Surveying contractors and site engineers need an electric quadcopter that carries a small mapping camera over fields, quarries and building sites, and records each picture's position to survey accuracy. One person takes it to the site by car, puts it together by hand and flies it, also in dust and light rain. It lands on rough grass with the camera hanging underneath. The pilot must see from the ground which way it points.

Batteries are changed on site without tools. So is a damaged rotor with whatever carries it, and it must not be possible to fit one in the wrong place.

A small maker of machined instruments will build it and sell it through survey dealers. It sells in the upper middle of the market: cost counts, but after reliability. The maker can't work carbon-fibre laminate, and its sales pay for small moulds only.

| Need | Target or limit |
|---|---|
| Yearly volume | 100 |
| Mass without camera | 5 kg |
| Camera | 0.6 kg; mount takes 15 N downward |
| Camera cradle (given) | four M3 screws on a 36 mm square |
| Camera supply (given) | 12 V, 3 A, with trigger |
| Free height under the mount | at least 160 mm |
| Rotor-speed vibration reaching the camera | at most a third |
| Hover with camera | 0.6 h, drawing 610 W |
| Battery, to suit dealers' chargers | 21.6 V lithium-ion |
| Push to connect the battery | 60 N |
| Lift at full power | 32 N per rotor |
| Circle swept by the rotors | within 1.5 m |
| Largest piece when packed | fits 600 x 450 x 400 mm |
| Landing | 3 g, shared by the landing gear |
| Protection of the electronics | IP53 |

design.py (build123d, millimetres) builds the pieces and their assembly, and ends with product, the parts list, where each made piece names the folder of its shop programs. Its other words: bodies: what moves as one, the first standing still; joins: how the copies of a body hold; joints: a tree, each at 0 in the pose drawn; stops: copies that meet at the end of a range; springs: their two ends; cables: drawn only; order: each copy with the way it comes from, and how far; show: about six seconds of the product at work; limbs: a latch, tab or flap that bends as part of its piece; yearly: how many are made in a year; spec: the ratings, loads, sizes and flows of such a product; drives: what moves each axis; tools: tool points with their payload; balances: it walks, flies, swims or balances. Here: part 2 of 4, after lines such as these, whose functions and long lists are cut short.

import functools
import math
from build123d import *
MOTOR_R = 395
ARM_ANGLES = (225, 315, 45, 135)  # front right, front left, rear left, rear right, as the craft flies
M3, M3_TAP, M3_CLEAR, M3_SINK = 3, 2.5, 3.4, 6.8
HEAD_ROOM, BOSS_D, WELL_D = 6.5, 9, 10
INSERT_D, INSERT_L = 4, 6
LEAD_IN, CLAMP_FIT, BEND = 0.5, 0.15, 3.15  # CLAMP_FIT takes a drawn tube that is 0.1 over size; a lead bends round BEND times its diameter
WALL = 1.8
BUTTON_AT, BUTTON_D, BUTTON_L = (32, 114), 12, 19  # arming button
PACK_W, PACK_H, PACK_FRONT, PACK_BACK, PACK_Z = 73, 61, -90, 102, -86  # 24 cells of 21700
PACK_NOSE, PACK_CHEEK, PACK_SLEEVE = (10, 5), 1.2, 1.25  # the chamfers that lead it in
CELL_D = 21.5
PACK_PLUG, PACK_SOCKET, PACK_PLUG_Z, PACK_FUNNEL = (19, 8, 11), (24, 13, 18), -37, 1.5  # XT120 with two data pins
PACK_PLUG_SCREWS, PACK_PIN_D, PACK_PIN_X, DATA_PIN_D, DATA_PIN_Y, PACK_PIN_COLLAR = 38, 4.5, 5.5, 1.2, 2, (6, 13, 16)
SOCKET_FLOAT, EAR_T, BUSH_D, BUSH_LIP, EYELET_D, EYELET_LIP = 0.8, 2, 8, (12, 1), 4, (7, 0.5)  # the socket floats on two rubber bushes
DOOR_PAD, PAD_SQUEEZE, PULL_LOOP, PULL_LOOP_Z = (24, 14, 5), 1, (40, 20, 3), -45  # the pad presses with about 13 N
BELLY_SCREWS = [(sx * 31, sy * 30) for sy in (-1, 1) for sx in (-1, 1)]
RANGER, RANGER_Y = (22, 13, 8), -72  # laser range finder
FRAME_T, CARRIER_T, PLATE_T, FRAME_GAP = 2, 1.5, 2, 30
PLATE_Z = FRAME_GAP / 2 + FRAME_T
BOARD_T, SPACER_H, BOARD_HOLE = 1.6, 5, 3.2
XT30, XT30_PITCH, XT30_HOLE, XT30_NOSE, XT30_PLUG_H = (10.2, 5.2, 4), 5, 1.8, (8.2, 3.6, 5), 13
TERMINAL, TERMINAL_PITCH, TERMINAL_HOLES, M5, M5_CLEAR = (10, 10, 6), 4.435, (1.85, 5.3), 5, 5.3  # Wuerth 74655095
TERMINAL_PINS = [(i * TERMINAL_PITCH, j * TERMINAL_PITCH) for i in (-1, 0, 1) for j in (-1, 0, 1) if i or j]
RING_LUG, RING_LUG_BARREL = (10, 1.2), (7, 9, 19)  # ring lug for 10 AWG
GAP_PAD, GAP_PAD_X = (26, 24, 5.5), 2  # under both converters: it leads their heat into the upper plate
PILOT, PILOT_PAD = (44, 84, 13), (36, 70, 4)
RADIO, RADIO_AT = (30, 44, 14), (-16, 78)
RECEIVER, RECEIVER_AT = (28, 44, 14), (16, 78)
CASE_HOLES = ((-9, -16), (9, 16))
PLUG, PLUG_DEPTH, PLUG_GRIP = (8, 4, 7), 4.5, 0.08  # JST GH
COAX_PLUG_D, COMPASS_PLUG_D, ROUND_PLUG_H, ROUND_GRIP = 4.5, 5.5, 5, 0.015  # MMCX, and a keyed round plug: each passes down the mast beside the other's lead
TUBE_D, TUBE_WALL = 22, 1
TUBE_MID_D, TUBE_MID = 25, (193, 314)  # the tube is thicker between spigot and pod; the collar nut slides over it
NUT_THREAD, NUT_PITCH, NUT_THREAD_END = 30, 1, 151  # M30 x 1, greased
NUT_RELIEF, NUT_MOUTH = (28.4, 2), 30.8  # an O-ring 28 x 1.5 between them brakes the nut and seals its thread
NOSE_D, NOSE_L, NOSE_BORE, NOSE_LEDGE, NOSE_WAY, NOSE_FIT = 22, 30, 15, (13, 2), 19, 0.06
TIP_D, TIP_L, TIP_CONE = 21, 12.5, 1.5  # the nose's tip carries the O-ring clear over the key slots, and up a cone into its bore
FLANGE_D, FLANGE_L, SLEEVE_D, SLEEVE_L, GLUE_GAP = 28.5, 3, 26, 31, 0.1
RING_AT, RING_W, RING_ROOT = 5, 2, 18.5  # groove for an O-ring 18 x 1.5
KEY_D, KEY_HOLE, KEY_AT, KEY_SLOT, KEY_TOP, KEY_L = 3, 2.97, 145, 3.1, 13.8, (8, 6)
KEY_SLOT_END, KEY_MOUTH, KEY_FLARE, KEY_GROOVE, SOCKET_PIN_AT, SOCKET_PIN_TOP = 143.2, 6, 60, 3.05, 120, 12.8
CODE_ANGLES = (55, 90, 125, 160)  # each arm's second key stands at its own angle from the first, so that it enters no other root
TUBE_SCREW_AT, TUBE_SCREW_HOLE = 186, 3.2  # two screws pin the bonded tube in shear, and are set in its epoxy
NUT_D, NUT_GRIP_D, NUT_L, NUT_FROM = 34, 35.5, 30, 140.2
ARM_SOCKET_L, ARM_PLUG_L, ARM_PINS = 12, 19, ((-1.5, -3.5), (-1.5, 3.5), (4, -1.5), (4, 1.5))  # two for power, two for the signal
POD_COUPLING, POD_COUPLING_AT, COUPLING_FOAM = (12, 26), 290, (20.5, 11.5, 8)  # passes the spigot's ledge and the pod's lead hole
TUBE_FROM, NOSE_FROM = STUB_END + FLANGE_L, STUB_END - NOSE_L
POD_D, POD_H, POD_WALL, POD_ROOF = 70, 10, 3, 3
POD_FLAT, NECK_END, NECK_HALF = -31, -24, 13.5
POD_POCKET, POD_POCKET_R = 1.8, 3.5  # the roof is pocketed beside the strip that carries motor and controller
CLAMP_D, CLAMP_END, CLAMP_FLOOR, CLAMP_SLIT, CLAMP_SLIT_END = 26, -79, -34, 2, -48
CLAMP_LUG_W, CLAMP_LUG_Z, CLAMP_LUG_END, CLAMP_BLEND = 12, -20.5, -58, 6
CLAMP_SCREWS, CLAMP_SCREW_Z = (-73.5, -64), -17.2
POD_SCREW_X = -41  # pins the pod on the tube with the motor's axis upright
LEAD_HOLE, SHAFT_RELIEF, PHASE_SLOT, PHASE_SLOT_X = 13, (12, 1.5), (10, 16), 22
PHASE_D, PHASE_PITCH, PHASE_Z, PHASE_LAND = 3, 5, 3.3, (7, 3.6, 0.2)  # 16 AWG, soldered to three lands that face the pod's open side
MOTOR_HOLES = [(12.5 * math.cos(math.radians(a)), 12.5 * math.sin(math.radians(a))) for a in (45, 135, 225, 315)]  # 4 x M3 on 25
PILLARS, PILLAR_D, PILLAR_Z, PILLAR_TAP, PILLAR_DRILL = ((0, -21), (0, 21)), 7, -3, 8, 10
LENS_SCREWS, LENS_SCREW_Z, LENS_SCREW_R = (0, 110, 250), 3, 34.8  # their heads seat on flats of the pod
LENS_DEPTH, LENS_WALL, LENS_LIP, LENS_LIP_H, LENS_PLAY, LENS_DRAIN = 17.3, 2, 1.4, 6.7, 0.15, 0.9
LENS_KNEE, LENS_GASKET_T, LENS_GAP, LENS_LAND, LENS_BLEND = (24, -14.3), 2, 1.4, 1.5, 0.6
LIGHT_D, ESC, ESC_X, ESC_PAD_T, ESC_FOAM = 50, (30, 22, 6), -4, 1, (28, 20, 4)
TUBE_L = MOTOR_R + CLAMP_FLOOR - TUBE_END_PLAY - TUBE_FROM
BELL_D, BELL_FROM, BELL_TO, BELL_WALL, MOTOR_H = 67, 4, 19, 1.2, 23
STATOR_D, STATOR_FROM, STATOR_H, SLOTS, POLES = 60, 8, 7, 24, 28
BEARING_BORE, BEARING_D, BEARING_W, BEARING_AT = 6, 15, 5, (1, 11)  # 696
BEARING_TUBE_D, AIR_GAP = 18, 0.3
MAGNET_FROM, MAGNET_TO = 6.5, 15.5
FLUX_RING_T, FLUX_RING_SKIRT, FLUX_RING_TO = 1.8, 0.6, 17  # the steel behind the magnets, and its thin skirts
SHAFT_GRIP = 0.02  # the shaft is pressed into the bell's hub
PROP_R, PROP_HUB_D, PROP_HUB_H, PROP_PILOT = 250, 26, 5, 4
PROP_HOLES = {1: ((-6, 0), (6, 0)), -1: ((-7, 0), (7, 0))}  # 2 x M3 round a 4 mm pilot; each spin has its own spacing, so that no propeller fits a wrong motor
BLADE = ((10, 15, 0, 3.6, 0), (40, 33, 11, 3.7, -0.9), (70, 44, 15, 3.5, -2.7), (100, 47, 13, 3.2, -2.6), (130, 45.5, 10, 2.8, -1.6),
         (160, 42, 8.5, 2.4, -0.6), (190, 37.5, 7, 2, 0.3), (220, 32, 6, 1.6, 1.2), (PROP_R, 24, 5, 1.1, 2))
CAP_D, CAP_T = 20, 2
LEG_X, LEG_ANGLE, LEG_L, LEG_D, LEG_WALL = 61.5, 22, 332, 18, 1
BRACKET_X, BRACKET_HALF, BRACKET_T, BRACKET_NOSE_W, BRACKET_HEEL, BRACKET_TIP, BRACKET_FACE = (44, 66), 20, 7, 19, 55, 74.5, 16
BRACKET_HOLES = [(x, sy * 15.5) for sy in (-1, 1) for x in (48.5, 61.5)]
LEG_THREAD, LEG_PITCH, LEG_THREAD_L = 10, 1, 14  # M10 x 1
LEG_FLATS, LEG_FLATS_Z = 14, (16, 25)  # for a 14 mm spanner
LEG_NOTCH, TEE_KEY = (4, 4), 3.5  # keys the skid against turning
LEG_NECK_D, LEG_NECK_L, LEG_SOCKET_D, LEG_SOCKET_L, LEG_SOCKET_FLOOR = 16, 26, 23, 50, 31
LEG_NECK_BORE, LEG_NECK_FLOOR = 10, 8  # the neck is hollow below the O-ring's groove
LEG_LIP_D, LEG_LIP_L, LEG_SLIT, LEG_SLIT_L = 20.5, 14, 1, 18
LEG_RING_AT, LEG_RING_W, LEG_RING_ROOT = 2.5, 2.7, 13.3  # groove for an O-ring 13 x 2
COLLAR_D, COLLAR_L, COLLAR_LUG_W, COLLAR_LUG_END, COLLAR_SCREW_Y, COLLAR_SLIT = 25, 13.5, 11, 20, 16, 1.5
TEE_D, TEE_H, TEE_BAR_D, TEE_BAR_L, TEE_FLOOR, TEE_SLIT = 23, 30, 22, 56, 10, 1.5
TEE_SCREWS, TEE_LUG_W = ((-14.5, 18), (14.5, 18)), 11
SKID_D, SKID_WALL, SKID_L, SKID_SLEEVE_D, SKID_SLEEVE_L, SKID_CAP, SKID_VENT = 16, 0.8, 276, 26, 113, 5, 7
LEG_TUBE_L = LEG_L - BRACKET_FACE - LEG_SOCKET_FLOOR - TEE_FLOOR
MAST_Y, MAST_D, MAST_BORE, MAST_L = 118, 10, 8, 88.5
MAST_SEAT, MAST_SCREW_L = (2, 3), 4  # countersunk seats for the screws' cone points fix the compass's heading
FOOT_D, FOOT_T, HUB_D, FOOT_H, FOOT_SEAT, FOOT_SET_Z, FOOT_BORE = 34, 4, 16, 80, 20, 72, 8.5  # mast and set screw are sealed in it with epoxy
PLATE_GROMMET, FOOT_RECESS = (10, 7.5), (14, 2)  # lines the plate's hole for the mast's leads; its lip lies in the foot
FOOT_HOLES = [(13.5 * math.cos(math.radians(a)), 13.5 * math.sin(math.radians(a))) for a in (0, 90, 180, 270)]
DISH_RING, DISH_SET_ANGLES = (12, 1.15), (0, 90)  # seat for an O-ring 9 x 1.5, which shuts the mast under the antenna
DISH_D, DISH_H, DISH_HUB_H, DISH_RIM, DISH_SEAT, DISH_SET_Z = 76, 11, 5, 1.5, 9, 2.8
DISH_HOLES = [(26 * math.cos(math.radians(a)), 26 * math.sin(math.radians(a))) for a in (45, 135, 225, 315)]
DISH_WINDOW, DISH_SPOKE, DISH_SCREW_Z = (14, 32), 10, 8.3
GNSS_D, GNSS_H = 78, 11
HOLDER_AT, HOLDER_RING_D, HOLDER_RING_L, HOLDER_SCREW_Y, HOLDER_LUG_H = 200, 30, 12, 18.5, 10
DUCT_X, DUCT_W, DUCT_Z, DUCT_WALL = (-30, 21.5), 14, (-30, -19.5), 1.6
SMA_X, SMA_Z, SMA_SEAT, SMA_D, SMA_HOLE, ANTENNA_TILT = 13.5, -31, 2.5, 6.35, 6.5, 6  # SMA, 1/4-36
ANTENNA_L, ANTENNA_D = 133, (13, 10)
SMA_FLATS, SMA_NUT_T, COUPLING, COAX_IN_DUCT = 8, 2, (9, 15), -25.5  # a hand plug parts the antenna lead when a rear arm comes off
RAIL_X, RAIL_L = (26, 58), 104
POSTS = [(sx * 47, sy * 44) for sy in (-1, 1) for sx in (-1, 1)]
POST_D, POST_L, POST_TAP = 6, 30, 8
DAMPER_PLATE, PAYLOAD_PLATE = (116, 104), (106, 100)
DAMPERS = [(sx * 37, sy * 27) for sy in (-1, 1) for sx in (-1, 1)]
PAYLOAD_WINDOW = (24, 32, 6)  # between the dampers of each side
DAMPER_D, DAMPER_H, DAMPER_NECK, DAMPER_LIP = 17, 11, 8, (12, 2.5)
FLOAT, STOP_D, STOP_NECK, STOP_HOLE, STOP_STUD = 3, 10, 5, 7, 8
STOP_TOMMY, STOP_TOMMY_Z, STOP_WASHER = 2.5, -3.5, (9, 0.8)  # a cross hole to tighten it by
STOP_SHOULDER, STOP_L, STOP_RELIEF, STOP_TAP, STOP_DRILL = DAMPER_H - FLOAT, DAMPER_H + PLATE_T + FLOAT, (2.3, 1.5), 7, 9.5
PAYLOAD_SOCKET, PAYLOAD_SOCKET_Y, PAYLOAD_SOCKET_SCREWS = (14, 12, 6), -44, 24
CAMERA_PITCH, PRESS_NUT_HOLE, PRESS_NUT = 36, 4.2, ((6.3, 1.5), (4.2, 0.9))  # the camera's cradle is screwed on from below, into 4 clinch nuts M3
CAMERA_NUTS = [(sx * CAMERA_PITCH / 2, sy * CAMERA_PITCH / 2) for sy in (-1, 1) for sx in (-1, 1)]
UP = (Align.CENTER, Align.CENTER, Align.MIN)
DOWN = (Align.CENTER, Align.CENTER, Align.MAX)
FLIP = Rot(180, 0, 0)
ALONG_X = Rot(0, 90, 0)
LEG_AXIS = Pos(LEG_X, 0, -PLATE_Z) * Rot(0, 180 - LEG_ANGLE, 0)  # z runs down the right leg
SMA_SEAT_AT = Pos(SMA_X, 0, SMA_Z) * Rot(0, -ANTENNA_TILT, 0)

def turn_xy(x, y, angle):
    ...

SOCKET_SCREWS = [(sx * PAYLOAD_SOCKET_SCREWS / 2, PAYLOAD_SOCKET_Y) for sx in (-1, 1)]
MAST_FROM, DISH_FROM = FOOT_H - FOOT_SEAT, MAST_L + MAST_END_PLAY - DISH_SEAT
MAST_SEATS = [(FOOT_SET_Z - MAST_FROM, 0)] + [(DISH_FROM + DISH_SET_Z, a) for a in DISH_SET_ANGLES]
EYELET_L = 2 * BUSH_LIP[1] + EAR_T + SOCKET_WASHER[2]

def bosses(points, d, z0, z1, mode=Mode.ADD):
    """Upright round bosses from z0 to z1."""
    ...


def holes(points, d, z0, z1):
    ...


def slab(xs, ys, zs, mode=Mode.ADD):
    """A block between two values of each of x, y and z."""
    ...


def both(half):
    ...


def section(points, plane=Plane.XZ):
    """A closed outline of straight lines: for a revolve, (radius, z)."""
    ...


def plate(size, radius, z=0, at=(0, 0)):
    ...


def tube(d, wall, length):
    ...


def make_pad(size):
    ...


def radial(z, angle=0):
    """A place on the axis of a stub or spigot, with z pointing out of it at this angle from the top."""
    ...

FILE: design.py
def spigot_profile():
    r, land, c, seat = (TIP_D - NOSE_FIT) / 2, (NOSE_D - NOSE_FIT) / 2, LEAD_IN, TUBE_D / 2 + GLUE_GAP
    back, end, bore, ledge = NOSE_L + FLANGE_L, NOSE_L + FLANGE_L + SLEEVE_L, NOSE_BORE / 2, NOSE_LEDGE[0] / 2
    outside = [(r - c, 0), (r, 2 * c), (r, RING_AT), (RING_ROOT / 2, RING_AT), (RING_ROOT / 2, RING_AT + RING_W), (r, RING_AT + RING_W), (r, TIP_L),
               (land, TIP_L + TIP_CONE), (land, NOSE_L), (FLANGE_D / 2, NOSE_L), (FLANGE_D / 2, back), (SLEEVE_D / 2, back), (SLEEVE_D / 2, end - c), (SLEEVE_D / 2 - c, end)]
    inside = [(seat + c, end), (seat, end - c), (seat, back), (NOSE_WAY / 2, back), (NOSE_WAY / 2, ARM_PLUG_L + NOSE_LEDGE[1]), (ledge, ARM_PLUG_L + NOSE_LEDGE[1]),
              (ledge, ARM_PLUG_L), (bore, ARM_PLUG_L), (bore, c), (bore + c, 0)]
    return outside, inside


def make_arm_spigot():
    with BuildPart() as part:
        revolve(section(sum(spigot_profile(), [])), Axis.Z)
        with Locations(*[radial(KEY_AT - NOSE_FROM, angle) for angle in (0, *CODE_ANGLES)]):
            Cylinder(KEY_HOLE / 2, NOSE_D, align=UP, mode=Mode.SUBTRACT)
        with Locations(Pos(0, 0, TUBE_SCREW_AT - NOSE_FROM) * Rot(90, 0, 0)):
            Cylinder(M3 / 2, 2 * SLEEVE_D, mode=Mode.SUBTRACT)
    return part.part


def nut_profile():
    r, grip, c, shoulder = NUT_D / 2, NUT_GRIP_D / 2, LEAD_IN, TUBE_FROM - NUT_FROM
    thread, bore, mouth, seat = NUT_THREAD / 2, SLEEVE_D / 2 + 0.15, NUT_MOUTH / 2, NUT_RELIEF[1]
    outside = [(r - c, 0), (r, c), (r, NUT_L - 13), (grip, NUT_L - 12), (grip, NUT_L - 5), (bore + 1.5, NUT_L)]
    inside = [(bore, NUT_L), (bore, shoulder), (thread + 0.2, shoulder), (thread + 0.2, shoulder - 2.5), (thread, shoulder - 2.5),
              (thread, seat), (mouth, seat), (mouth, 0.3), (mouth + 0.3, 0)]
    return outside, inside


def make_collar_nut():
    """Its grip band is knurled."""
    with BuildPart() as part:
        revolve(section(sum(nut_profile(), [])), Axis.Z)
    return part.part


def tube_profile():
    """Radius and z of the arm tube, from the spigot's end: the outside with its thick middle, and then the bore."""
    r, middle, c, (start, end) = TUBE_D / 2, TUBE_MID_D / 2, LEAD_IN, (at - TUBE_FROM for at in TUBE_MID)
    bore = r - TUBE_WALL
    outside = [(r, 0), (r, start), (middle - c, start), (middle, start + c), (middle, end - c), (middle - c, end), (r, end), (r, TUBE_L)]
    return outside, [(bore, TUBE_L), (bore, 0)]


def make_arm_tube():
    with BuildPart() as part:
        revolve(section(sum(tube_profile(), [])), Axis.Z)
        with Locations(Pos(0, 0, TUBE_SCREW_AT - TUBE_FROM) * Rot(90, 0, 0)):
            Cylinder(TUBE_SCREW_HOLE / 2, 2 * TUBE_D, mode=Mode.SUBTRACT)
        with Locations(radial(MOTOR_R + POD_SCREW_X - TUBE_FROM)):
            Cylinder(KEY_SLOT / 2, TUBE_D, align=UP, mode=Mode.SUBTRACT)
    return part.part


def make_coupling_sleeve():
    """Keeps the pod's coupling from rattling in the tube."""
    outside, bore, length = COUPLING_FOAM
    return tube(outside, (outside - bore) / 2, length)


def clamp_section():
    """The pod's socket with its pinch lug, seen along the arm."""
    with BuildSketch(Plane.YZ.offset(CLAMP_END)) as sketch:
        Circle(CLAMP_D / 2)
        Rectangle(CLAMP_LUG_W, -CLAMP_LUG_Z, align=(Align.CENTER, Align.MAX))
        fillet(sketch.vertices().filter_by(lambda v: CLAMP_LUG_Z + 1 < v.Y < -1), CLAMP_BLEND)
        fillet(sketch.vertices().group_by(Axis.Y)[0], 1)
    return sketch.sketch


def pod_room():
    with BuildSketch() as room:
        Circle(POD_D / 2 - POD_WALL)
        with Locations((NECK_END, 0)):
            Rectangle(POD_D, POD_D, align=(Align.MAX, Align.CENTER), mode=Mode.SUBTRACT)
        fillet(room.vertices().group_by(Axis.X)[0], 3.5)
    return room.sketch


def pod_pockets():
    with BuildSketch() as pockets:
        add(pod_room())
        Rectangle(POD_D, 2 * NECK_HALF, mode=Mode.SUBTRACT)
        SlotCenterToCenter(math.dist(*PILLARS), PILLAR_D, rotation=90, mode=Mode.SUBTRACT)
        fillet(pockets.vertices().filter_by(lambda v: abs(abs(v.Y) - NECK_HALF) < 0.01), POD_POCKET_R)
    return pockets.sketch


def pod_plan():
    """Round, with a flat for each lens screw's head."""
    with BuildSketch() as sketch:
        Circle(POD_D / 2)
        with Locations(*[Rot(0, 0, a) * Pos(LENS_SCREW_R, 0) for a in LENS_SCREWS]):
            Rectangle(POD_WALL, POD_D, align=(Align.MIN, Align.CENTER), mode=Mode.SUBTRACT)
    return sketch.sketch


def make_pod():
    roof = POD_H - POD_ROOF
    with BuildPart() as part:
        extrude(pod_plan(), amount=POD_H)
        slab((-POD_D, POD_FLAT), both(POD_D), (0, POD_H), Mode.SUBTRACT)
        slab((POD_FLAT, NECK_END), both(NECK_HALF), (-NECK_HALF, 0))
        extrude(clamp_section(), amount=POD_FLAT - CLAMP_END, dir=(1, 0, 0))
        slab((CLAMP_LUG_END, POD_FLAT), both(CLAMP_D), (2 * CLAMP_LUG_Z, -NECK_HALF), Mode.SUBTRACT)
        # Room for the speed controller, with the pillars of the light board
        extrude(pod_room(), amount=roof, mode=Mode.SUBTRACT)
        extrude(pod_pockets(), amount=roof + POD_POCKET, mode=Mode.SUBTRACT)
        bosses(PILLARS, PILLAR_D, PILLAR_Z, roof)
        holes(PILLARS, M3, PILLAR_Z, PILLAR_Z + PILLAR_TAP)
        holes(PILLARS, M3_TAP, PILLAR_Z, PILLAR_Z + PILLAR_DRILL)
        # Motor seat
        holes([(0, 0)], SHAFT_RELIEF[0], POD_H - SHAFT_RELIEF[1], POD_H)
        with Locations(Pos(0, 0, roof) * FLIP), Locations(*MOTOR_HOLES):
            add(countersink(POD_ROOF), mode=Mode.SUBTRACT)
        with BuildSketch(Plane.XY.offset(roof)):
            with Locations((PHASE_SLOT_X, 0)):
                SlotOverall(*PHASE_SLOT[::-1], rotation=90)
        extrude(amount=POD_ROOF, mode=Mode.SUBTRACT)
        # Slit socket for the arm tube
        seat = (TUBE_D + CLAMP_FIT) / 2
        bore = [(0, CLAMP_END), (seat + LEAD_IN, CLAMP_END), (seat, CLAMP_END + LEAD_IN), (seat, CLAMP_FLOOR),
                (LEAD_HOLE / 2, CLAMP_FLOOR), (LEAD_HOLE / 2, NECK_END + 1), (0, NECK_END + 1)]
        revolve(section([(x, r) for r, x in bore], Plane.XY), Axis.X, mode=Mode.SUBTRACT)
        with BuildSketch():
            with Locations((CLAMP_END, 0)):
                SlotCenterToCenter(2 * (CLAMP_SLIT_END - CLAMP_END), CLAMP_SLIT)
        extrude(amount=CLAMP_LUG_Z, mode=Mode.SUBTRACT)
        with Locations(*[Pos(x, 0, CLAMP_SCREW_Z) * Rot(90, 0, 0) for x in CLAMP_SCREWS]):
            Cylinder(M3_CLEAR / 2, 2 * CLAMP_LUG_W, mode=Mode.SUBTRACT)
        holes([(POD_SCREW_X, 0)], M3, 0, CLAMP_D)
        with Locations(*[Rot(0, 0, a) * Pos(POD_D / 2, 0, LENS_SCREW_Z) * ALONG_X for a in LENS_SCREWS]):
            Cylinder(M3 / 2, 2 * POD_WALL + 2, mode=Mode.SUBTRACT)
    return part.part


def countersink(depth):
    """An M3 clearance hole, sunk for ISO 10642, from z = 0 down."""
    with BuildPart() as part:
        revolve(section([(0, 0), (M3_SINK / 2, 0), (M3_CLEAR / 2, (M3_CLEAR - M3_SINK) / 2), (M3_CLEAR / 2, -depth), (0, -depth)]), Axis.Z)
    return part.part


def lens_bowl(room=False):
    """The lens as a full solid of revolution, or the room inside it."""
    r, lip = POD_D / 2, POD_D / 2 - POD_WALL - LENS_PLAY
    with BuildPart() as part:
        with BuildSketch(Plane.XZ) as half:
            with BuildLine():
                if room:
                    rim, knee, bottom = (lip - LENS_LIP - 0.1, -LENS_GAP), (LENS_KNEE[0] - 1.8, LENS_KNEE[1] + LENS_WALL), (0, LENS_WALL - LENS_DEPTH)
                    Polyline(bottom, (0, LENS_LIP_H + 1), (lip - LENS_LIP + 0.05, LENS_LIP_H + 1), rim)
                else:
                    rim, knee, bottom = (r - 0.03, -LENS_GAP - LENS_LAND), LENS_KNEE, (0, -LENS_DEPTH)
                    Polyline(bottom, (0, LENS_LIP_H), (lip - 0.1, LENS_LIP_H), (lip, -LENS_GAP), (r, -LENS_GAP), rim)
                base = TangentArc(bottom, knee, tangent=(1, 0))
                TangentArc(knee, rim, tangent=base % 1)
            make_face()
            fillet(half.vertices().sort_by_distance((*rim, 0) if room else (lip, -LENS_GAP, 0))[0], 5 * LENS_BLEND if room else LENS_BLEND)
        revolve(axis=Axis.Z)
    return part.part


def lens_notch():
    """What the lens leaves free for the pod's neck."""
    with BuildPart() as part:
        loft([plate((POD_D + 2 * play, 2 * NECK_HALF + 2 * play), 1 + play, z, (NECK_END - POD_D / 2, 0)) for z, play in ((-LENS_DEPTH - 1, 0.5), (-LENS_GAP, 0.8))], ruled=True)
        loft([section([(x, -POD_D), (x, POD_D), (-POD_D, POD_D), (-POD_D, -POD_D)], Plane.XY.offset(z))
              for z, x in ((-LENS_GAP, NECK_END + 4), (LENS_LIP_H + 1, NECK_END + 4.2))], ruled=True)
    return part.part


def lens_blank():
    with BuildPart() as part:
        add(lens_bowl())
        add(lens_bowl(room=True), mode=Mode.SUBTRACT)
        add(lens_notch(), mode=Mode.SUBTRACT)
        holes([(0, 0)], LENS_DRAIN, -LENS_DEPTH - 1, 0)  # drain and breather
    return part.part


def make_lens():
    with BuildPart() as part:
        add(lens_blank())
        with Locations(*[Rot(0, 0, a) * Pos(POD_D / 2, 0, LENS_SCREW_Z) * ALONG_X for a in LENS_SCREWS]):
            Cylinder(KEY_SLOT / 2, 14, mode=Mode.SUBTRACT)
    return part.part


def make_lens_gasket():
    """Sheds the rain that runs down the pod; under the neck the lens stays open, to breathe."""
    with BuildPart() as part:
        add(tube(POD_D, POD_WALL - LENS_BLEND, LENS_GASKET_T))
        slab((-POD_D, 0), both(NECK_HALF + 0.8), (0, LENS_GASKET_T), Mode.SUBTRACT)
    return part.part


def make_propeller_cap():
    """Fits both spins: a quarter turn brings the other pair of holes over the screws."""
    with BuildPart() as part:
        Cylinder(CAP_D / 2, CAP_T, align=UP)
        holes([(0, 0)], PROP_PILOT + 0.2, 0, CAP_T)
        holes([*PROP_HOLES[1], *[turn_xy(x, y, 90) for x, y in PROP_HOLES[-1]]], M3_CLEAR, 0, CAP_T)
    return part.part


# ---------------------------------------------------------------- legs

def make_leg_bracket():
    """Stands in the craft's frame, under the lower plate on the right."""
    x0, x1 = BRACKET_X
    with BuildPart() as part:
        with BuildSketch(Plane.XY.offset(-PLATE_Z)) as nose:
            with Locations(((BRACKET_HEEL + BRACKET_TIP) / 2, 0)):
                Rectangle(BRACKET_TIP - BRACKET_HEEL, BRACKET_NOSE_W)
            fillet(nose.vertices().group_by(Axis.X)[-1], BRACKET_NOSE_W / 2 - 1.5)
        extrude(amount=-2 * BRACKET_FACE)
        extrude(plate((x1 - x0, 2 * BRACKET_HALF), 3, -PLATE_Z, ((x0 + x1) / 2, 0)), amount=-BRACKET_T)
        with Locations(LEG_AXIS * Pos(0, 0, BRACKET_FACE)):
            Box(80, 80, 30, align=UP, mode=Mode.SUBTRACT)
            Cylinder(LEG_THREAD / 2, 2 * BRACKET_FACE, align=DOWN, mode=Mode.SUBTRACT)
        holes(BRACKET_HOLES, M3_CLEAR, -PLATE_Z - BRACKET_T, -PLATE_Z)
    return part.part


def leg_socket_profile():
    """z runs down the leg from the shoulder that seats on the bracket."""
    thread, neck, r, lip, c = LEG_THREAD / 2, LEG_NECK_D / 2, LEG_SOCKET_D / 2, LEG_LIP_D / 2 - 0.02, LEAD_IN
    end, seat = LEG_SOCKET_L + LEG_LIP_L, (LEG_D + CLAMP_FIT) / 2
    outside = [(thread - 1, -LEG_THREAD_L), (thread, 1 - LEG_THREAD_L), (thread, -2), (thread - 0.9, -2), (thread - 0.9, 0), (neck, 0), (neck, LEG_NECK_L),
               (r, LEG_NECK_L + r - neck), (r, LEG_SOCKET_L), (lip, LEG_SOCKET_L), (lip, end - 0.3), (lip - 0.3, end)]
    inside = [(seat + 0.3, end), (seat, end - 0.3), (seat, LEG_SOCKET_FLOOR), (LEG_NECK_BORE / 2, LEG_SOCKET_FLOOR), (LEG_NECK_BORE / 2, LEG_NECK_FLOOR),
              (0, LEG_NECK_FLOOR), (0, -LEG_THREAD_L)]
    return outside, inside


def make_leg_socket():
    end = LEG_SOCKET_L + LEG_LIP_L
    with BuildPart() as part:
        revolve(section(sum(leg_socket_profile(), [])), Axis.Z)
        with Locations((0, 0, LEG_RING_AT)):
            add(tube(LEG_SOCKET_D, (LEG_SOCKET_D - LEG_RING_ROOT) / 2, LEG_RING_W), mode=Mode.SUBTRACT)
        slab(both(LEG_SLIT / 2), both(LEG_SOCKET_D), (end - LEG_SLIT_L, end), Mode.SUBTRACT)
        for x in both(LEG_FLATS / 2):
            slab((x, 2 * x), both(LEG_NECK_D), LEG_FLATS_Z, Mode.SUBTRACT)
    return part.part


def collar_outline():
    with BuildSketch() as sketch:
        Circle(COLLAR_D / 2)
        Rectangle(COLLAR_LUG_W, COLLAR_LUG_END, align=(Align.CENTER, Align.MIN))
        fillet(sketch.vertices().filter_by(lambda v: 1 < v.Y < COLLAR_LUG_END - 1), 3.2)
        fillet(sketch.vertices().group_by(Axis.Y)[-1], 0.5)
    return sketch.sketch


def make_leg_collar():
    with BuildPart() as part:
        extrude(collar_outline(), amount=COLLAR_L)
        holes([(0, 0)], LEG_LIP_D, 0, COLLAR_L)
        slab(both(COLLAR_SLIT / 2), (0, COLLAR_LUG_END), (0, COLLAR_L), Mode.SUBTRACT)
        for d, way in ((M3_CLEAR, 90), (M3, -90)):
            with Locations(Pos(0, COLLAR_SCREW_Y, COLLAR_L / 2) * Rot(0, way, 0)):
                Cylinder(d / 2, COLLAR_LUG_W, align=UP, mode=Mode.SUBTRACT)
    return part.part

def make_leg_tube():
    with BuildPart() as part:
        add(tube(LEG_D, LEG_WALL, LEG_TUBE_L))
        with BuildSketch(Plane.YZ):
            with Locations((0, LEG_TUBE_L)):
                SlotCenterToCenter(2 * LEG_NOTCH[1], LEG_NOTCH[0], rotation=90)
        extrude(amount=LEG_D, both=True, mode=Mode.SUBTRACT)
    return part.part


def make_skid_tube():
    return tube(SKID_D, SKID_WALL, SKID_L)


def make_skid_tee():
    """The skid runs along y, the leg up z; one slit lets two screws pinch both."""
    with BuildPart() as part:
        Cylinder(TEE_BAR_D / 2, TEE_BAR_L, rotation=(90, 0, 0))
        revolve(section([(0, 0), (TEE_BAR_D / 2 - 0.5, 0), (TEE_D / 2, TEE_FLOOR), (TEE_D / 2, TEE_H - 1), (TEE_D / 2 - 1, TEE_H), (0, TEE_H)]), Axis.Z)
        y, z = TEE_SCREWS[-1]
        with BuildSketch(Plane.YZ):
            with Locations((0, z / 2 + 2)):
                RectangleRounded(2 * y + 8, z + 4, 3.9)
        extrude(amount=TEE_LUG_W / 2, both=True)
        Cylinder(SKID_D / 2, TEE_BAR_L, rotation=(90, 0, 0), mode=Mode.SUBTRACT)
        revolve(section([(0, TEE_FLOOR), (LEG_D / 2, TEE_FLOOR), (LEG_D / 2, TEE_H - LEAD_IN), (LEG_D / 2 + LEAD_IN, TEE_H), (0, TEE_H)]), Axis.Z, mode=Mode.SUBTRACT)
        slab(both(LEG_D / 2 + 1), both(TEE_KEY / 2), (TEE_FLOOR - 1, TEE_FLOOR + LEG_NOTCH[1]))
        slab(both(TEE_SLIT / 2), both(TEE_BAR_L), (0, TEE_H), Mode.SUBTRACT)
        with Locations(*[Pos(0, y, z) * ALONG_X for y, z in TEE_SCREWS]):
            Cylinder(M3_CLEAR / 2, 2 * TEE_D, mode=Mode.SUBTRACT)
    return part.part


def make_skid_sleeve():
    """Its closed end lies at z = 0."""
    with BuildPart() as part:
        Cylinder(SKID_SLEEVE_D / 2, SKID_SLEEVE_L, align=UP)
        fillet(part.edges().filter_by(GeomType.CIRCLE).sort_by(Axis.Z)[0], 4)
        holes([(0, 0)], SKID_D - 1, SKID_CAP, SKID_SLEEVE_L)  # stretched over the skid
        holes([(0, 0)], SKID_VENT, 0, SKID_CAP)
    return part.part


# ---------------------------------------------------------------- mast and antenna holders

def foot_profile():
    hub, seat, bore, recess, deep = HUB_D / 2, MAST_D / 2 + 0.05, FOOT_BORE / 2, FOOT_RECESS[0] / 2, FOOT_RECESS[1]
    outside = [(FOOT_D / 2, 0), (FOOT_D / 2, FOOT_T - LEAD_IN), (FOOT_D / 2 - LEAD_IN, FOOT_T), (hub + 1.5, FOOT_T), (hub, FOOT_T + 1.5), (hub, FOOT_H - 3), (hub - 1.5, FOOT_H)]
    inside = [(MAST_D / 2 + LEAD_IN, FOOT_H), (seat, FOOT_H - LEAD_IN), (seat, MAST_FROM), (bore, MAST_FROM), (bore, deep), (recess, deep), (recess, 0)]
    return outside, inside


def make_mast_foot():
    with BuildPart() as part:
        revolve(section(sum(foot_profile(), [])), Axis.Z)
        holes(FOOT_HOLES, M3_CLEAR, 0, FOOT_T)
        with Locations(Pos(0, 0, FOOT_SET_Z) * ALONG_X):
            Cylinder(M3 / 2, HUB_D, align=UP, mode=Mode.SUBTRACT)
    return part.part


def make_mast():
    hole, sink = (d / 2 for d in MAST_SEAT)
    with BuildPart() as seat:
        revolve(section([(0, 0), (hole, 0), (hole, MAST_D / 2 - sink + hole), (sink, MAST_D / 2), (0, MAST_D / 2)]), Axis.Z)
    with BuildPart() as part:
        add(tube(MAST_D, (MAST_D - MAST_BORE) / 2, MAST_L))
        with Locations(*[Pos(0, 0, z) * Rot(0, 0, a) * ALONG_X for z, a in MAST_SEATS]):
            add(seat.part, mode=Mode.SUBTRACT)
    return part.part


def dish_profile():
    outside = [(HUB_D / 2 - LEAD_IN, 0), (HUB_D / 2, LEAD_IN), (HUB_D / 2, DISH_HUB_H), (DISH_D / 2, DISH_H - DISH_RIM), (DISH_D / 2, DISH_H)]
    inside = [(MAST_BORE / 2, DISH_H), (MAST_BORE / 2, DISH_SEAT), (MAST_D / 2 + 0.05, DISH_SEAT), (MAST_D / 2 + 0.05, LEAD_IN), (MAST_D / 2 + LEAD_IN, 0)]
    return outside, inside


def dish_windows():
    with BuildSketch() as sketch:
        Circle(DISH_WINDOW[1])
        Circle(DISH_WINDOW[0], mode=Mode.SUBTRACT)
        for a in (45, 135):
            Rectangle(DISH_D, DISH_SPOKE, rotation=a, mode=Mode.SUBTRACT)
        fillet(sketch.vertices().filter_by(lambda v: abs(v.Y) > 0.1), 3.5)
    return sketch.sketch


def make_antenna_dish():
    with BuildPart() as part:
        revolve(section(sum(dish_profile(), [])), Axis.Z)
        extrude(dish_windows(), amount=DISH_H, dir=(0, 0, 1), mode=Mode.SUBTRACT)
        holes(DISH_HOLES, M3_CLEAR, 0, DISH_H)
        holes(DISH_HOLES, HEAD_ROOM, 0, DISH_SCREW_Z)
        holes([(0, 0)], DISH_RING[0], DISH_H - DISH_RING[1], DISH_H)
        with Locations(*[Pos(0, 0, DISH_SET_Z) * Rot(0, 0, a) * ALONG_X for a in DISH_SET_ANGLES]):
            Cylinder(M3 / 2, HUB_D / 2 + 1, align=UP, mode=Mode.SUBTRACT)
    return part.part


def make_antenna_holder():
    """A pinch ring for the arm tube along x, over a duct that leads the coaxial cable to the SMA jack."""
    low, high = DUCT_Z
    with BuildPart() as part:
        slab(DUCT_X, both(DUCT_W / 2), DUCT_Z)
        fillet(part.edges().filter_by(Axis.X).group_by(Axis.Z)[0], 2)
        with Locations(SMA_SEAT_AT):
            Cylinder(DUCT_W / 2 - 0.3, 4, align=UP)
        slab(both(HOLDER_RING_L / 2), both(DUCT_W / 2), (high, 0))
        with Locations(ALONG_X):
            Cylinder(HOLDER_RING_D / 2, HOLDER_RING_L)
        slab(both(HOLDER_RING_L / 2), (0, HOLDER_SCREW_Y + 4), both(HOLDER_LUG_H / 2))
        with Locations(ALONG_X):
            Cylinder(TUBE_MID_D / 2, HOLDER_RING_L, mode=Mode.SUBTRACT)
        slab(both(HOLDER_RING_L), (0, HOLDER_RING_D), both(TEE_SLIT / 2), Mode.SUBTRACT)
        holes([(0, HOLDER_SCREW_Y)], M3_CLEAR, *both(HOLDER_LUG_H))
        slab((DUCT_X[0], DUCT_X[1] - DUCT_WALL), both(DUCT_W / 2 - DUCT_WALL), (low + WALL + 0.4, high), Mode.SUBTRACT)
        with Locations(SMA_SEAT_AT):
            Cylinder(SMA_HOLE / 2, 10, mode=Mode.SUBTRACT)
            with Locations((0, 0, SMA_SEAT)):
                Box(8.5, 8.5, 4, align=UP, mode=Mode.SUBTRACT)
    return part.part


# ---------------------------------------------------------------- payload mount

def make_payload_rail():
    """Stands in the craft's frame, on the right."""
    x0, x1 = RAIL_X
    with BuildPart() as part:
        with BuildSketch():
            add(plate((x1 - x0, RAIL_L), 5, 0, ((x0 + x1) / 2, 0)))
            with Locations((POSTS[-1][0] - 1, 0)):
                SlotOverall(RAIL_L - 44, 10, rotation=90, mode=Mode.SUBTRACT)
        extrude(amount=PLATE_T)
        holes([p for p in BELLY_SCREWS + POSTS if p[0] > 0], M3_CLEAR, 0, PLATE_T)
    return part.part


def make_mount_post():
    with BuildPart() as part:
        Cylinder(POST_D / 2, POST_L, align=UP)
        chamfer(part.edges().filter_by(GeomType.CIRCLE), 0.3)
        holes([(0, 0)], M3_TAP, 0, POST_L)
        holes([(0, 0)], M3, 0, POST_TAP)
        holes([(0, 0)], M3, POST_L - POST_TAP, POST_L)
    return part.part


def make_damper_plate():
    with BuildPart() as part:
        with BuildSketch():
            RectangleRounded(*DAMPER_PLATE, 7)
            with Locations((0, 6)):
                RectangleRounded(50, 68, 10, mode=Mode.SUBTRACT)
        extrude(amount=PLATE_T)
        holes(POSTS + SOCKET_SCREWS, M3_CLEAR, 0, PLATE_T)
        holes(DAMPERS, DAMPER_NECK, 0, PLATE_T)
    return part.part


def make_payload_plate():
    with BuildPart() as part:
        with BuildSketch():
            RectangleRounded(*PAYLOAD_PLATE, 6)
            with GridLocations(0, PAYLOAD_PLATE[1], 1, 2):
                RectangleRounded(64, 36, 10, mode=Mode.SUBTRACT)
            with Locations(*[(x, 0) for x, _ in DAMPERS[:2]]):
                RectangleRounded(*PAYLOAD_WINDOW, mode=Mode.SUBTRACT)
        extrude(amount=PLATE_T)
        holes(CAMERA_NUTS, PRESS_NUT_HOLE, 0, PLATE_T)
        holes(POSTS, STOP_HOLE, 0, PLATE_T)
        holes(DAMPERS, DAMPER_NECK, 0, PLATE_T)
    return part.part


def make_stop_pin():
    """Screws into a post from below; its shoulder and its washer end the payload plate's travel."""
    with BuildPart() as part:
        root, relief = STOP_RELIEF[0] / 2, STOP_RELIEF[1]
        revolve(section([(0, STOP_STUD), (M3 / 2 - 0.4, STOP_STUD), (M3 / 2, STOP_STUD - 0.4), (M3 / 2, relief), (root, relief), (root, 0), (STOP_D / 2, 0), (STOP_D / 2, -STOP_SHOULDER),
                         (STOP_NECK / 2, -STOP_SHOULDER), (STOP_NECK / 2, 0.3 - STOP_L), (STOP_NECK / 2 - 0.3, -STOP_L), (0, -STOP_L)]), Axis.Z)
        holes([(0, 0)], M3, -STOP_L, STOP_TAP - STOP_L)
        holes([(0, 0)], M3_TAP, -STOP_L, STOP_DRILL - STOP_L)
        with Locations(Pos(0, 0, STOP_TOMMY_Z) * ALONG_X):
            Cylinder(STOP_TOMMY / 2, 2 * STOP_D, mode=Mode.SUBTRACT)
    return part.part


# ---------------------------------------------------------------- bought: motor and propeller

def make_motor_base():
    top = BEARING_AT[1] + BEARING_W
    with BuildPart() as part:
        revolve(section([(BEARING_D / 2, 0), (STATOR_D / 2, 0), (STATOR_D / 2, 3), (16, 3), (16, 5.5), (BEARING_TUBE_D / 2 + 1, 5.5), (BEARING_TUBE_D / 2 + 1, STATOR_FROM),
                         (BEARING_TUBE_D / 2, STATOR_FROM), (BEARING_TUBE_D / 2, top), (BEARING_D / 2, top), (BEARING_D / 2, BEARING_AT[1]), (6.5, BEARING_AT[1]),
                         (6.5, BEARING_AT[0] + BEARING_W), (BEARING_D / 2, BEARING_AT[0] + BEARING_W)]), Axis.Z)
        with BuildSketch():
            with PolarLocations(PHASE_SLOT_X, 6):
                SlotOverall(16, 9, rotation=90)
        extrude(amount=3, mode=Mode.SUBTRACT)
        holes(MOTOR_HOLES, M3, 0, 5.5)
    return part.part


def stator_section():
    with BuildSketch(Plane.XY.offset(STATOR_FROM)) as sketch:
        Circle(21)
        with PolarLocations(25, SLOTS):
            Rectangle(9, 2.2)
        with PolarLocations(STATOR_D / 2 - 0.7, SLOTS):
            Rectangle(1.1, 5.6)
        with PolarLocations(15, 6):
            Circle(3.8, mode=Mode.SUBTRACT)
        Circle(BEARING_TUBE_D / 2, mode=Mode.SUBTRACT)
    return sketch.sketch


def make_motor_stator():
    with BuildPart() as part:
        extrude(stator_section(), amount=STATOR_H)
    return part.part


def make_motor_winding():
    with BuildPart() as coil:
        with BuildSketch(Plane.YZ.offset(21.5)):
            with Locations((0, STATOR_FROM + STATOR_H / 2)):
                RectangleRounded(5.2, STATOR_H + 3.2, 1.6)
                Rectangle(2.2, STATOR_H, mode=Mode.SUBTRACT)
        extrude(amount=7)
    with BuildPart() as part:
        with PolarLocations(0, SLOTS):
            add(coil.part)
        with Locations((0, 0, STATOR_FROM - 2.2)):
            add(tube(47, 3, 1.5))
    return part.part


def make_motor_shaft():
    """Hardened and ground, with the circlip's groove below and the propeller's pilot above."""
    r, top = BEARING_BORE / 2, MOTOR_H + PROP_HUB_H + 1
    with BuildPart() as part:
        revolve(section([(0, -0.7), (r, -0.7), (r, 0.25), (2.5, 0.25), (2.5, BEARING_AT[0]), (r, BEARING_AT[0]), (r, MOTOR_H),
                         (PROP_PILOT / 2, MOTOR_H), (PROP_PILOT / 2, top), (0, top)]), Axis.Z)
    return part.part


def make_motor_flux_ring():
    """The bell's steel wall. The magnets are bonded in it, and the bell's rim in its upper skirt."""
    r = BELL_D / 2
    inner, skirt = r - FLUX_RING_T, r - FLUX_RING_SKIRT
    with BuildPart() as part:
        revolve(section([(skirt, BELL_FROM), (r, BELL_FROM), (r, FLUX_RING_TO), (skirt, FLUX_RING_TO), (skirt, MAGNET_TO), (inner, MAGNET_TO),
                         (inner, MAGNET_FROM), (skirt, MAGNET_FROM)]), Axis.Z)
    return part.part


def make_motor_bell(spin):
    """The bell's top, with the seat for a propeller of this spin."""
    r, shoulder, bore = BELL_D / 2, BEARING_AT[1] + BEARING_W, (BEARING_BORE - SHAFT_GRIP) / 2
    inner, rim = r - FLUX_RING_T, r - FLUX_RING_SKIRT
    with BuildPart() as part:
        revolve(section([(bore, shoulder), (4, shoulder), (4, shoulder + 1), (10, shoulder + 1), (11, BELL_TO + 1), (inner, BELL_TO - BELL_WALL), (inner, MAGNET_TO),
                         (rim, MAGNET_TO), (rim, FLUX_RING_TO), (r, FLUX_RING_TO), (r, BELL_TO - 0.8), (r - 0.8, BELL_TO),
                         (12, MOTOR_H - 1.2), (11, MOTOR_H), (bore, MOTOR_H)]), Axis.Z)
        with BuildSketch(Plane.XY.offset(shoulder + 1)) as vents:
            with PolarLocations(22, 6):
                Trapezoid(22, 14, 62, rotation=90)
            fillet(vents.vertices(), 2.5)
        extrude(amount=MOTOR_H, mode=Mode.SUBTRACT)
        holes(PROP_HOLES[spin], M3, shoulder + 1, MOTOR_H)
    return part.part


def make_motor_magnets():
    outer, inner = BELL_D / 2 - FLUX_RING_T, STATOR_D / 2 + AIR_GAP
    with BuildPart() as part:
        with Locations((0, 0, MAGNET_FROM)):
            add(tube(2 * outer, outer - inner, MAGNET_TO - MAGNET_FROM))
        with Locations((0, 0, STATOR_FROM - 0.5)), PolarLocations(inner, POLES):
            Box(6, 1.2, STATOR_H + 1, align=UP, mode=Mode.SUBTRACT)
    return part.part


def make_bearing_inner():
    return tube(8.9, (8.9 - BEARING_BORE) / 2, BEARING_W)


def make_bearing_outer():
    return tube(BEARING_D, (BEARING_D - 9) / 2, BEARING_W)


def make_motor_circlip():
    with BuildPart() as part:
        add(tube(8.6, 1.8, 0.7))
        slab((0, 5), both(0.8), (0, 0.7), Mode.SUBTRACT)
    return part.part


def make_propeller(spin):
    """Two blades along x; spin 1 lifts when it turns anticlockwise from above."""
    back = ((0.5, 0), (0.38, 0.5), (0.1, 0.72), (-0.2, 0.5), (-0.5, 0.1))
    belly = ((-0.5, -0.1), (-0.2, -0.16), (0.1, -0.28), (0.38, -0.26), (0.5, 0))
    with BuildPart() as blade:
        for radius, chord, angle, thickness, rise in BLADE:
            with BuildSketch(Plane.YZ.offset(radius)):
                with BuildLine():
                    sides = []
                    for side in (back, belly):
                        points = [turn_xy(u * chord, v * thickness, angle) for u, v in side]
                        sides.append(Spline(*[(spin * u, v + PROP_HUB_H / 2 - 0.7 + rise) for u, v in points]))
                    Line(sides[0] @ 1, sides[1] @ 0)
                make_face()
        loft()
        with BuildSketch():  # rounds the tip
            SlotOverall(2 * PROP_R - 0.2, max(chord for _, chord, *_ in BLADE) + 1)
        extrude(amount=PROP_HUB_D, both=True, mode=Mode.INTERSECT)
    with BuildPart() as part:
        Cylinder(PROP_HUB_D / 2, PROP_HUB_H, align=UP)
        with PolarLocations(0, 2):
            add(blade.part)
        holes([(0, 0)], PROP_PILOT + 0.05, 0, PROP_HUB_H)
        holes(PROP_HOLES[spin], BOARD_HOLE, 0, PROP_HUB_H)
    return part.part


def make_propeller_ccw():
    return make_propeller(1)


def make_propeller_cw():
    return make_propeller(-1)


# ---------------------------------------------------------------- bought: electrics

def port(x, y, z, angle):
    """A socket's mouth, with z pointing out of it at this angle from +x."""
    return Pos(x, y, z) * Rot(0, 0, angle + 90) * Rot(90, 0, 0)


PILOT_PORTS = {
    **{f"motor {k + 1}": port(math.copysign(PILOT[0] / 2, turn_xy(1, 0, a)[0]), math.copysign(10, turn_xy(1, 0, a)[1]), 7, 0 if turn_xy(1, 0, a)[0] > 0 else 180)
       for k, a in enumerate(ARM_ANGLES)},
    "power": port(12, -PILOT[1] / 2, 7, -90), "sense": port(0, -PILOT[1] / 2, 7, -90), "range": port(-12, -PILOT[1] / 2, 7, -90),
    "radio": Pos(-10, 30, PILOT[2]), "receiver": Pos(11, 30, PILOT[2]), "button": port(PILOT[0] / 2, 32, 7, 0),
    "camera": port(PILOT[0] / 2, -32, 7, 0), "battery": port(-PILOT[0] / 2, -32, 7, 180)}
# The sockets of radio and receiver, like the autopilot's two for them, stand on top of the cases, under the hatch
RADIO_PORTS = {"data": Pos(6, -17, RADIO[2]), "power": Pos(-7, -17, RADIO[2])}
RECEIVER_PORTS = {"data": Pos(-5, -17, RECEIVER[2])}
RADIO_JACKS, RECEIVER_JACK, COMPASS_JACK = [(7, 2), (-7, 2)], (-7, 0), (6, 0)
CASE_THREAD = 6


def cased_unit(size, ports, jacks=(), tapped=()):
    with BuildPart() as part:
        extrude(plate(size[:2], 3), amount=size[2])
        chamfer(part.faces().sort_by(Axis.Z)[-1].edges(), 0.6)
        with Locations(*ports.values()):
            Box(PLUG[0] - PLUG_GRIP, PLUG[1], PLUG_DEPTH, align=DOWN, mode=Mode.SUBTRACT)
        for at, d in jacks:
            holes([at], d - ROUND_GRIP, size[2] - PLUG_DEPTH, size[2])
        if tapped:
            holes(tapped, M3, 0, CASE_THREAD)
    return part.part


def make_autopilot():
    return cased_unit(PILOT, PILOT_PORTS)


def make_radio():
    return cased_unit(RADIO, RADIO_PORTS, [(at, COAX_PLUG_D) for at in RADIO_JACKS], CASE_HOLES)


def make_survey_receiver():
    return cased_unit(RECEIVER, RECEIVER_PORTS, [(RECEIVER_JACK, COAX_PLUG_D), (COMPASS_JACK, COMPASS_PLUG_D)], CASE_HOLES)


def make_lead_plug():
    with BuildPart() as part:
        slab(both(PLUG[0] / 2), both(PLUG[1] / 2), (-PLUG_DEPTH, PLUG[2] - PLUG_DEPTH))
        slab(both(1.5), (0, PLUG[1] / 2 + 0.8), (0.3, 2))
    return part.part


def round_plug(d):
    with BuildPart() as part:
        bosses([(0, 0)], d, -PLUG_DEPTH, ROUND_PLUG_H)
        chamfer(part.edges().filter_by(GeomType.CIRCLE), LEAD_IN)
    return part.part


def make_coax_plug():
    return round_plug(COAX_PLUG_D)


def make_compass_plug():
    return round_plug(COMPASS_PLUG_D)


def xt30_outline(size, z):
    """Along y; the two cut corners key it."""
    with BuildSketch(Plane.XY.offset(z)) as sketch:
        Rectangle(size[1], size[0])
        chamfer(sketch.vertices().group_by(Axis.Y)[-1], size[1] / 4)
    return sketch.sketch


def make_power_socket():
    """XT30UPB, standing on the board."""
    with BuildPart() as part:
        extrude(xt30_outline(XT30, 0), amount=XT30[2])
        extrude(xt30_outline(XT30_NOSE, XT30[2]), amount=XT30_NOSE[2])
        bosses([(0, y) for y in both(XT30_PITCH / 2)], XT30_HOLE - 0.2, -BOARD_T - 1, 0)
    return part.part


def make_power_plug():
    """XT30 under a cap that turns its leads toward +x."""
    with BuildPart() as part:
        extrude(xt30_outline(XT30, 0), amount=XT30_PLUG_H)
        extrude(xt30_outline([size - PLUG_GRIP for size in XT30_NOSE], 0), amount=XT30_NOSE[2] + 0.5, mode=Mode.SUBTRACT)
        slab(both(XT30[1] / 2), both(XT30[0] / 2 + 0.6), (XT30_PLUG_H - 4.5, XT30_PLUG_H))
    return part.part


def make_power_terminal():
    with BuildPart() as part:
        Box(*TERMINAL, align=UP)
        with Locations(*TERMINAL_PINS):
            Box(1.1, 1.1, BOARD_T + 0.9, align=DOWN)
        holes([(0, 0)], M5, 0, TERMINAL[2])
    return part.part


def make_cable_lug():
    """Its barrel points to -y."""
    (d, t), (barrel, start, end) = RING_LUG, RING_LUG_BARREL
    with BuildPart() as part:
        bosses([(0, 0)], d, 0, t)
        slab(both(barrel / 2 - 0.5), (0, -start - 1), (0, t))
        with Locations(Pos(0, -start, barrel / 2 - 0.5) * Rot(90, 0, 0)):
            Cylinder(barrel / 2, end - start, align=UP)
        holes([(0, 0)], M5_CLEAR, 0, t)
    return part.part


def make_speed_controller():
    """At its outlet end the board lies bare, with a solder land for each phase."""
    (length, width, t), end, land = PHASE_LAND, ESC[0] / 2, PHASE_Z + PHASE_D / 2
    with BuildPart() as part:
        extrude(plate(ESC[:2], 2), amount=ESC[2])
        chamfer(part.faces().sort_by(Axis.Z)[0].edges(), 0.4)
        slab((end - length, end), both(1.5 * PHASE_PITCH), (0, land + t), Mode.SUBTRACT)
        with Locations((end - length / 2, 0, land)), GridLocations(0, PHASE_PITCH, 1, 3):
            Box(length, width, t, align=UP)
    return part.part


def make_thermal_pad():
    return make_pad((ESC[0] - 1, ESC[1] - 1, ESC_PAD_T))


def make_gap_pad():
    return make_pad(GAP_PAD)


def make_lead_seal():
    """Sealant that fills the slot in the pod's roof round the three phase leads."""
    radius = BEND * PHASE_D
    with BuildPart() as part:
        with BuildSketch(Plane.XY.offset(POD_H - POD_ROOF)):
            with Locations((PHASE_SLOT_X, 0)):
                SlotOverall(*PHASE_SLOT[::-1], rotation=90)
        extrude(amount=POD_ROOF)
        with Locations(*[Pos(PHASE_SLOT_X - radius, k * PHASE_PITCH, PHASE_Z + radius) * Rot(90, 0, 0) for k in (-1, 0, 1)]):
            Torus(radius, PHASE_D / 2, mode=Mode.SUBTRACT)
    return part.part


def make_arm_socket():
    """The groove on top takes the stub's pin; each contact has an entry cone."""
    r, face = TIP_D / 2 - 0.05, ARM_SOCKET_L - 0.2
    with BuildPart() as part:
        Cylinder(r, face, align=UP)
        slab((KEY_L[1] + 0.2 - SOCKET_PIN_TOP, -r), both(KEY_GROOVE / 2), (0, SOCKET_PIN_AT - NOSE_FROM + ARM_SOCKET_L + KEY_D / 2 + 0.3), Mode.SUBTRACT)
        holes(ARM_PINS[:2], 3.1, 4, face)
        holes(ARM_PINS[2:], 1.3, 4, face)
        chamfer(part.faces().sort_by(Axis.Z)[-1].edges(), LEAD_IN)
    return part.part


def make_arm_plug():
    """The groove on top takes the foot of the key pin."""
    r = NOSE_BORE / 2 - 0.05
    with BuildPart() as part:
        Cylinder(r, ARM_PLUG_L, align=UP)
        slab((KEY_L[0] + 0.2 - KEY_TOP, -r), both(KEY_GROOVE / 2), (KEY_AT - NOSE_FROM - KEY_D / 2 - 0.3, ARM_PLUG_L), Mode.SUBTRACT)
        bosses(ARM_PINS[:2], 3, -6, 0)
        bosses(ARM_PINS[2:], 1.2, -5, 0)
        chamfer(part.edges().filter_by(GeomType.CIRCLE).filter_by_position(Axis.Z, -7, -1), 0.4)
    return part.part


def make_pod_coupling(code):
    """Both halves, mated. The second key stands at the code's angle from the first, so that no pod mates with another's arm."""
    d, length = POD_COUPLING
    with BuildPart() as part:
        Cylinder(d / 2, length, align=UP)
        chamfer(part.edges().filter_by(GeomType.CIRCLE), LEAD_IN)
        with Locations(*[Rot(0, 0, a) * Pos(d / 2, 0, length / 2 - 2) for a in (0, code)]):
            Box(1, 2, 5, mode=Mode.SUBTRACT)
    return part.part


def make_battery():
    """Three nested layers of eight cells lie across the pack, in a shrunk sleeve.

    The plug sits in the gap ahead of the top layer; the board, the fuse and the balance socket fill the head behind the cells.
    """
    (width, reach, strap), (nose, rise), half = PULL_LOOP, PACK_NOSE, PACK_W / 2
    side = [(PACK_FRONT, rise), (PACK_FRONT + nose, 0), (PACK_BACK, 0), (PACK_BACK, PACK_H), (PACK_FRONT + rise, PACK_H), (PACK_FRONT, PACK_H - rise / 2)]
    cheek = [(half - PACK_CHEEK, PACK_FRONT), (half, PACK_FRONT + rise), (half, PACK_BACK)]
    with BuildPart() as plug:
        Box(*PACK_PLUG, align=UP)
        chamfer(plug.faces().sort_by(Axis.Z)[-1].edges(), 0.8)
        holes([(x, 0) for x in both(PACK_PIN_X)], PACK_PIN_D, 1, PACK_PLUG[2])
        holes([(0, y) for y in both(DATA_PIN_Y)], DATA_PIN_D + 0.1, 1, PACK_PLUG[2])
    with BuildPart() as part:
        extrude(section(side, Plane.YZ), amount=half, both=True)
        extrude(section(cheek + [(-x, y) for x, y in cheek[::-1]], Plane.XY), amount=PACK_H, dir=(0, 0, 1), mode=Mode.INTERSECT)
        with BuildSketch(Plane.YZ.offset(half), Plane.YZ.offset(-half)):  # the sleeve sinks onto each cell's cap
            for layer in (-1, 0, 1):
                first = PACK_FRONT + PACK_SLEEVE + CELL_D * abs(layer) / 2
                with Locations((first + 4 * CELL_D, PACK_H / 2 + layer * CELL_D * math.sin(math.radians(60)))), GridLocations(CELL_D, 0, 8, 1):
                    Circle(CELL_D / 2 - 3)
        extrude(amount=0.2, both=True, mode=Mode.SUBTRACT)
        with BuildSketch(Plane.XY.offset(PULL_LOOP_Z - PACK_Z)):
            with Locations((0, PACK_BACK)):
                RectangleRounded(width, 2 * reach, 9)
                RectangleRounded(width - 2 * strap, 2 * (reach - strap), 9 - strap, mode=Mode.SUBTRACT)
        extrude(amount=strap)
        slab(both(10), (PACK_BACK - 7, PACK_BACK), (8, 14), Mode.SUBTRACT)  # balance socket, JST XH with seven ways
        with Locations(Pos(0, PACK_FRONT, PACK_PLUG_Z - PACK_Z) * Rot(90, 0, 0)):
            add(plug.part)
    return part.part


def make_battery_socket():
    """Along z from its mouth, whose funnel finds the plug."""
    mouth, ears = [size + 0.2 for size in PACK_PLUG[:2]], [(x, 0) for x in both(PACK_PLUG_SCREWS / 2)]
    with BuildPart() as part:
        Box(*PACK_SOCKET, align=UP)
        extrude(plate((PACK_PLUG_SCREWS + BUSH_D + 4, PACK_SOCKET[1] + 1), 5, INSERT_L + 2 + BUSH_LIP[1]), amount=EAR_T)
        Box(*mouth, PACK_PLUG[2] + 0.5, align=UP, mode=Mode.SUBTRACT)
        chamfer(part.faces().sort_by(Axis.Z)[0].inner_wires()[0].edges(), PACK_FUNNEL)
        holes(ears, BUSH_D, 0, PACK_SOCKET[2])
        holes([(x, 0) for x in both(PACK_PIN_X)], PACK_PIN_D, 0, PACK_SOCKET[2])
        holes([(x, 0) for x in both(PACK_PIN_X)], *PACK_PIN_COLLAR)
        bosses([(0, y) for y in both(DATA_PIN_Y)], DATA_PIN_D, 6, PACK_SOCKET[2])
    return part.part


def make_socket_bush():
    (lip, t), waist, bore = BUSH_LIP, BUSH_D / 2, EYELET_D / 2
    with BuildPart() as part:
        revolve(section([(bore, 0), (lip / 2, 0), (lip / 2, t), (waist, t), (waist, t + EAR_T), (lip / 2, t + EAR_T), (lip / 2, 2 * t + EAR_T), (bore, 2 * t + EAR_T)]), Axis.Z)
    return part.part


def make_bush_eyelet():
    """Takes the screw's clamping force, so that the bush stays soft; its flange holds the washer."""
    with BuildPart() as part:
        bosses([(0, 0)], EYELET_D, 0, EYELET_L)
        bosses([(0, 0)], EYELET_LIP[0], EYELET_L, EYELET_L + EYELET_LIP[1])
        holes([(0, 0)], BOARD_HOLE, 0, EYELET_L + EYELET_LIP[1])
    return part.part


def make_socket_contact():
    with BuildPart() as part:
        bosses([(0, 0)], PACK_PIN_D, 3, PACK_SOCKET[2] + 1)
        bosses([(0, 0)], *PACK_PIN_COLLAR)
        chamfer(part.edges().filter_by(GeomType.CIRCLE).sort_by(Axis.Z)[0], LEAD_IN)
    return part.part


def make_range_finder():
    with BuildPart() as part:
        Box(*RANGER, align=UP)
        bosses([(x, 0) for x in both(4.5)], 6.5, -1.5, 0)
    return part.part


def make_payload_socket():
    with BuildPart() as part:
        Box(*PAYLOAD_SOCKET, align=UP)
        extrude(plate((PAYLOAD_SOCKET_SCREWS + 8, 8), 3), amount=1.5)
        slab(both(5), (-PAYLOAD_SOCKET[1] / 2, 0), (1.5, 4.5), Mode.SUBTRACT)
        holes([(x, 0) for x in both(PAYLOAD_SOCKET_SCREWS / 2)], M3_CLEAR, 0, 2)
    return part.part


def make_arming_button():
    with BuildPart() as part:
        revolve(section([(0, -13), (BUTTON_D / 2, -13), (BUTTON_D / 2, 0), (7.5, 0), (7.5, 1.5), (6.5, 2.5), (4.5, 2.5), (4.5, 3.5), (0, 3.5)]), Axis.Z)
        slab(both(3), both(0.3), (-BUTTON_L, -13))
    return part.part


# ---------------------------------------------------------------- bought: antennas, rubber and fasteners

def make_satellite_antenna():
    with BuildPart() as part:
        Cylinder(GNSS_D / 2, GNSS_H, align=UP)
        fillet(part.edges().filter_by(GeomType.CIRCLE).sort_by(Axis.Z)[-1], 2.5)
        holes(DISH_HOLES, M3, 0, CASE_THREAD)
    return part.part


def make_rod_antenna():
    """Hangs from z = 0."""
    top, tip = ANTENNA_D[0] / 2, ANTENNA_D[1] / 2
    with BuildPart() as part:
        revolve(section([(0, -6), (SMA_D / 2, -6), (SMA_D / 2, 0), (top - 1.5, 0), (top, -1.5), (top, -26), (top - 0.4, -26.5), (tip, -ANTENNA_L), (0, -ANTENNA_L)]), Axis.Z)
        fillet(part.edges().filter_by(GeomType.CIRCLE).sort_by(Axis.Z)[0], 3)
    return part.part


def make_antenna_jack():
    with BuildPart() as part:
        slab(both(4), both(4), (SMA_SEAT, SMA_SEAT + 7))
        bosses([(0, 0)], SMA_D, -7.5, SMA_SEAT)
    return part.part

def make_shell_jack():
    """From the shell's outer face, z = 0, out."""
    with BuildPart() as part:
        bosses([(0, 0)], SMA_D, -WALL, 9)
        extrude(hexagon(SMA_FLATS, -WALL), amount=-SMA_NUT_T)
        bosses([(0, 0)], 4, -9, -WALL)
    return part.part


def make_coax_coupling():
    """The plug on the arm's antenna lead, with a knurled nut for the fingers."""
    d, length = COUPLING
    with BuildPart() as part:
        Cylinder(d / 2, 8, align=UP)
        chamfer(part.edges().filter_by(GeomType.CIRCLE), LEAD_IN)
        bosses([(0, 0)], 4.5, 8, length)
        holes([(0, 0)], SMA_D, 0, 5)
    return part.part
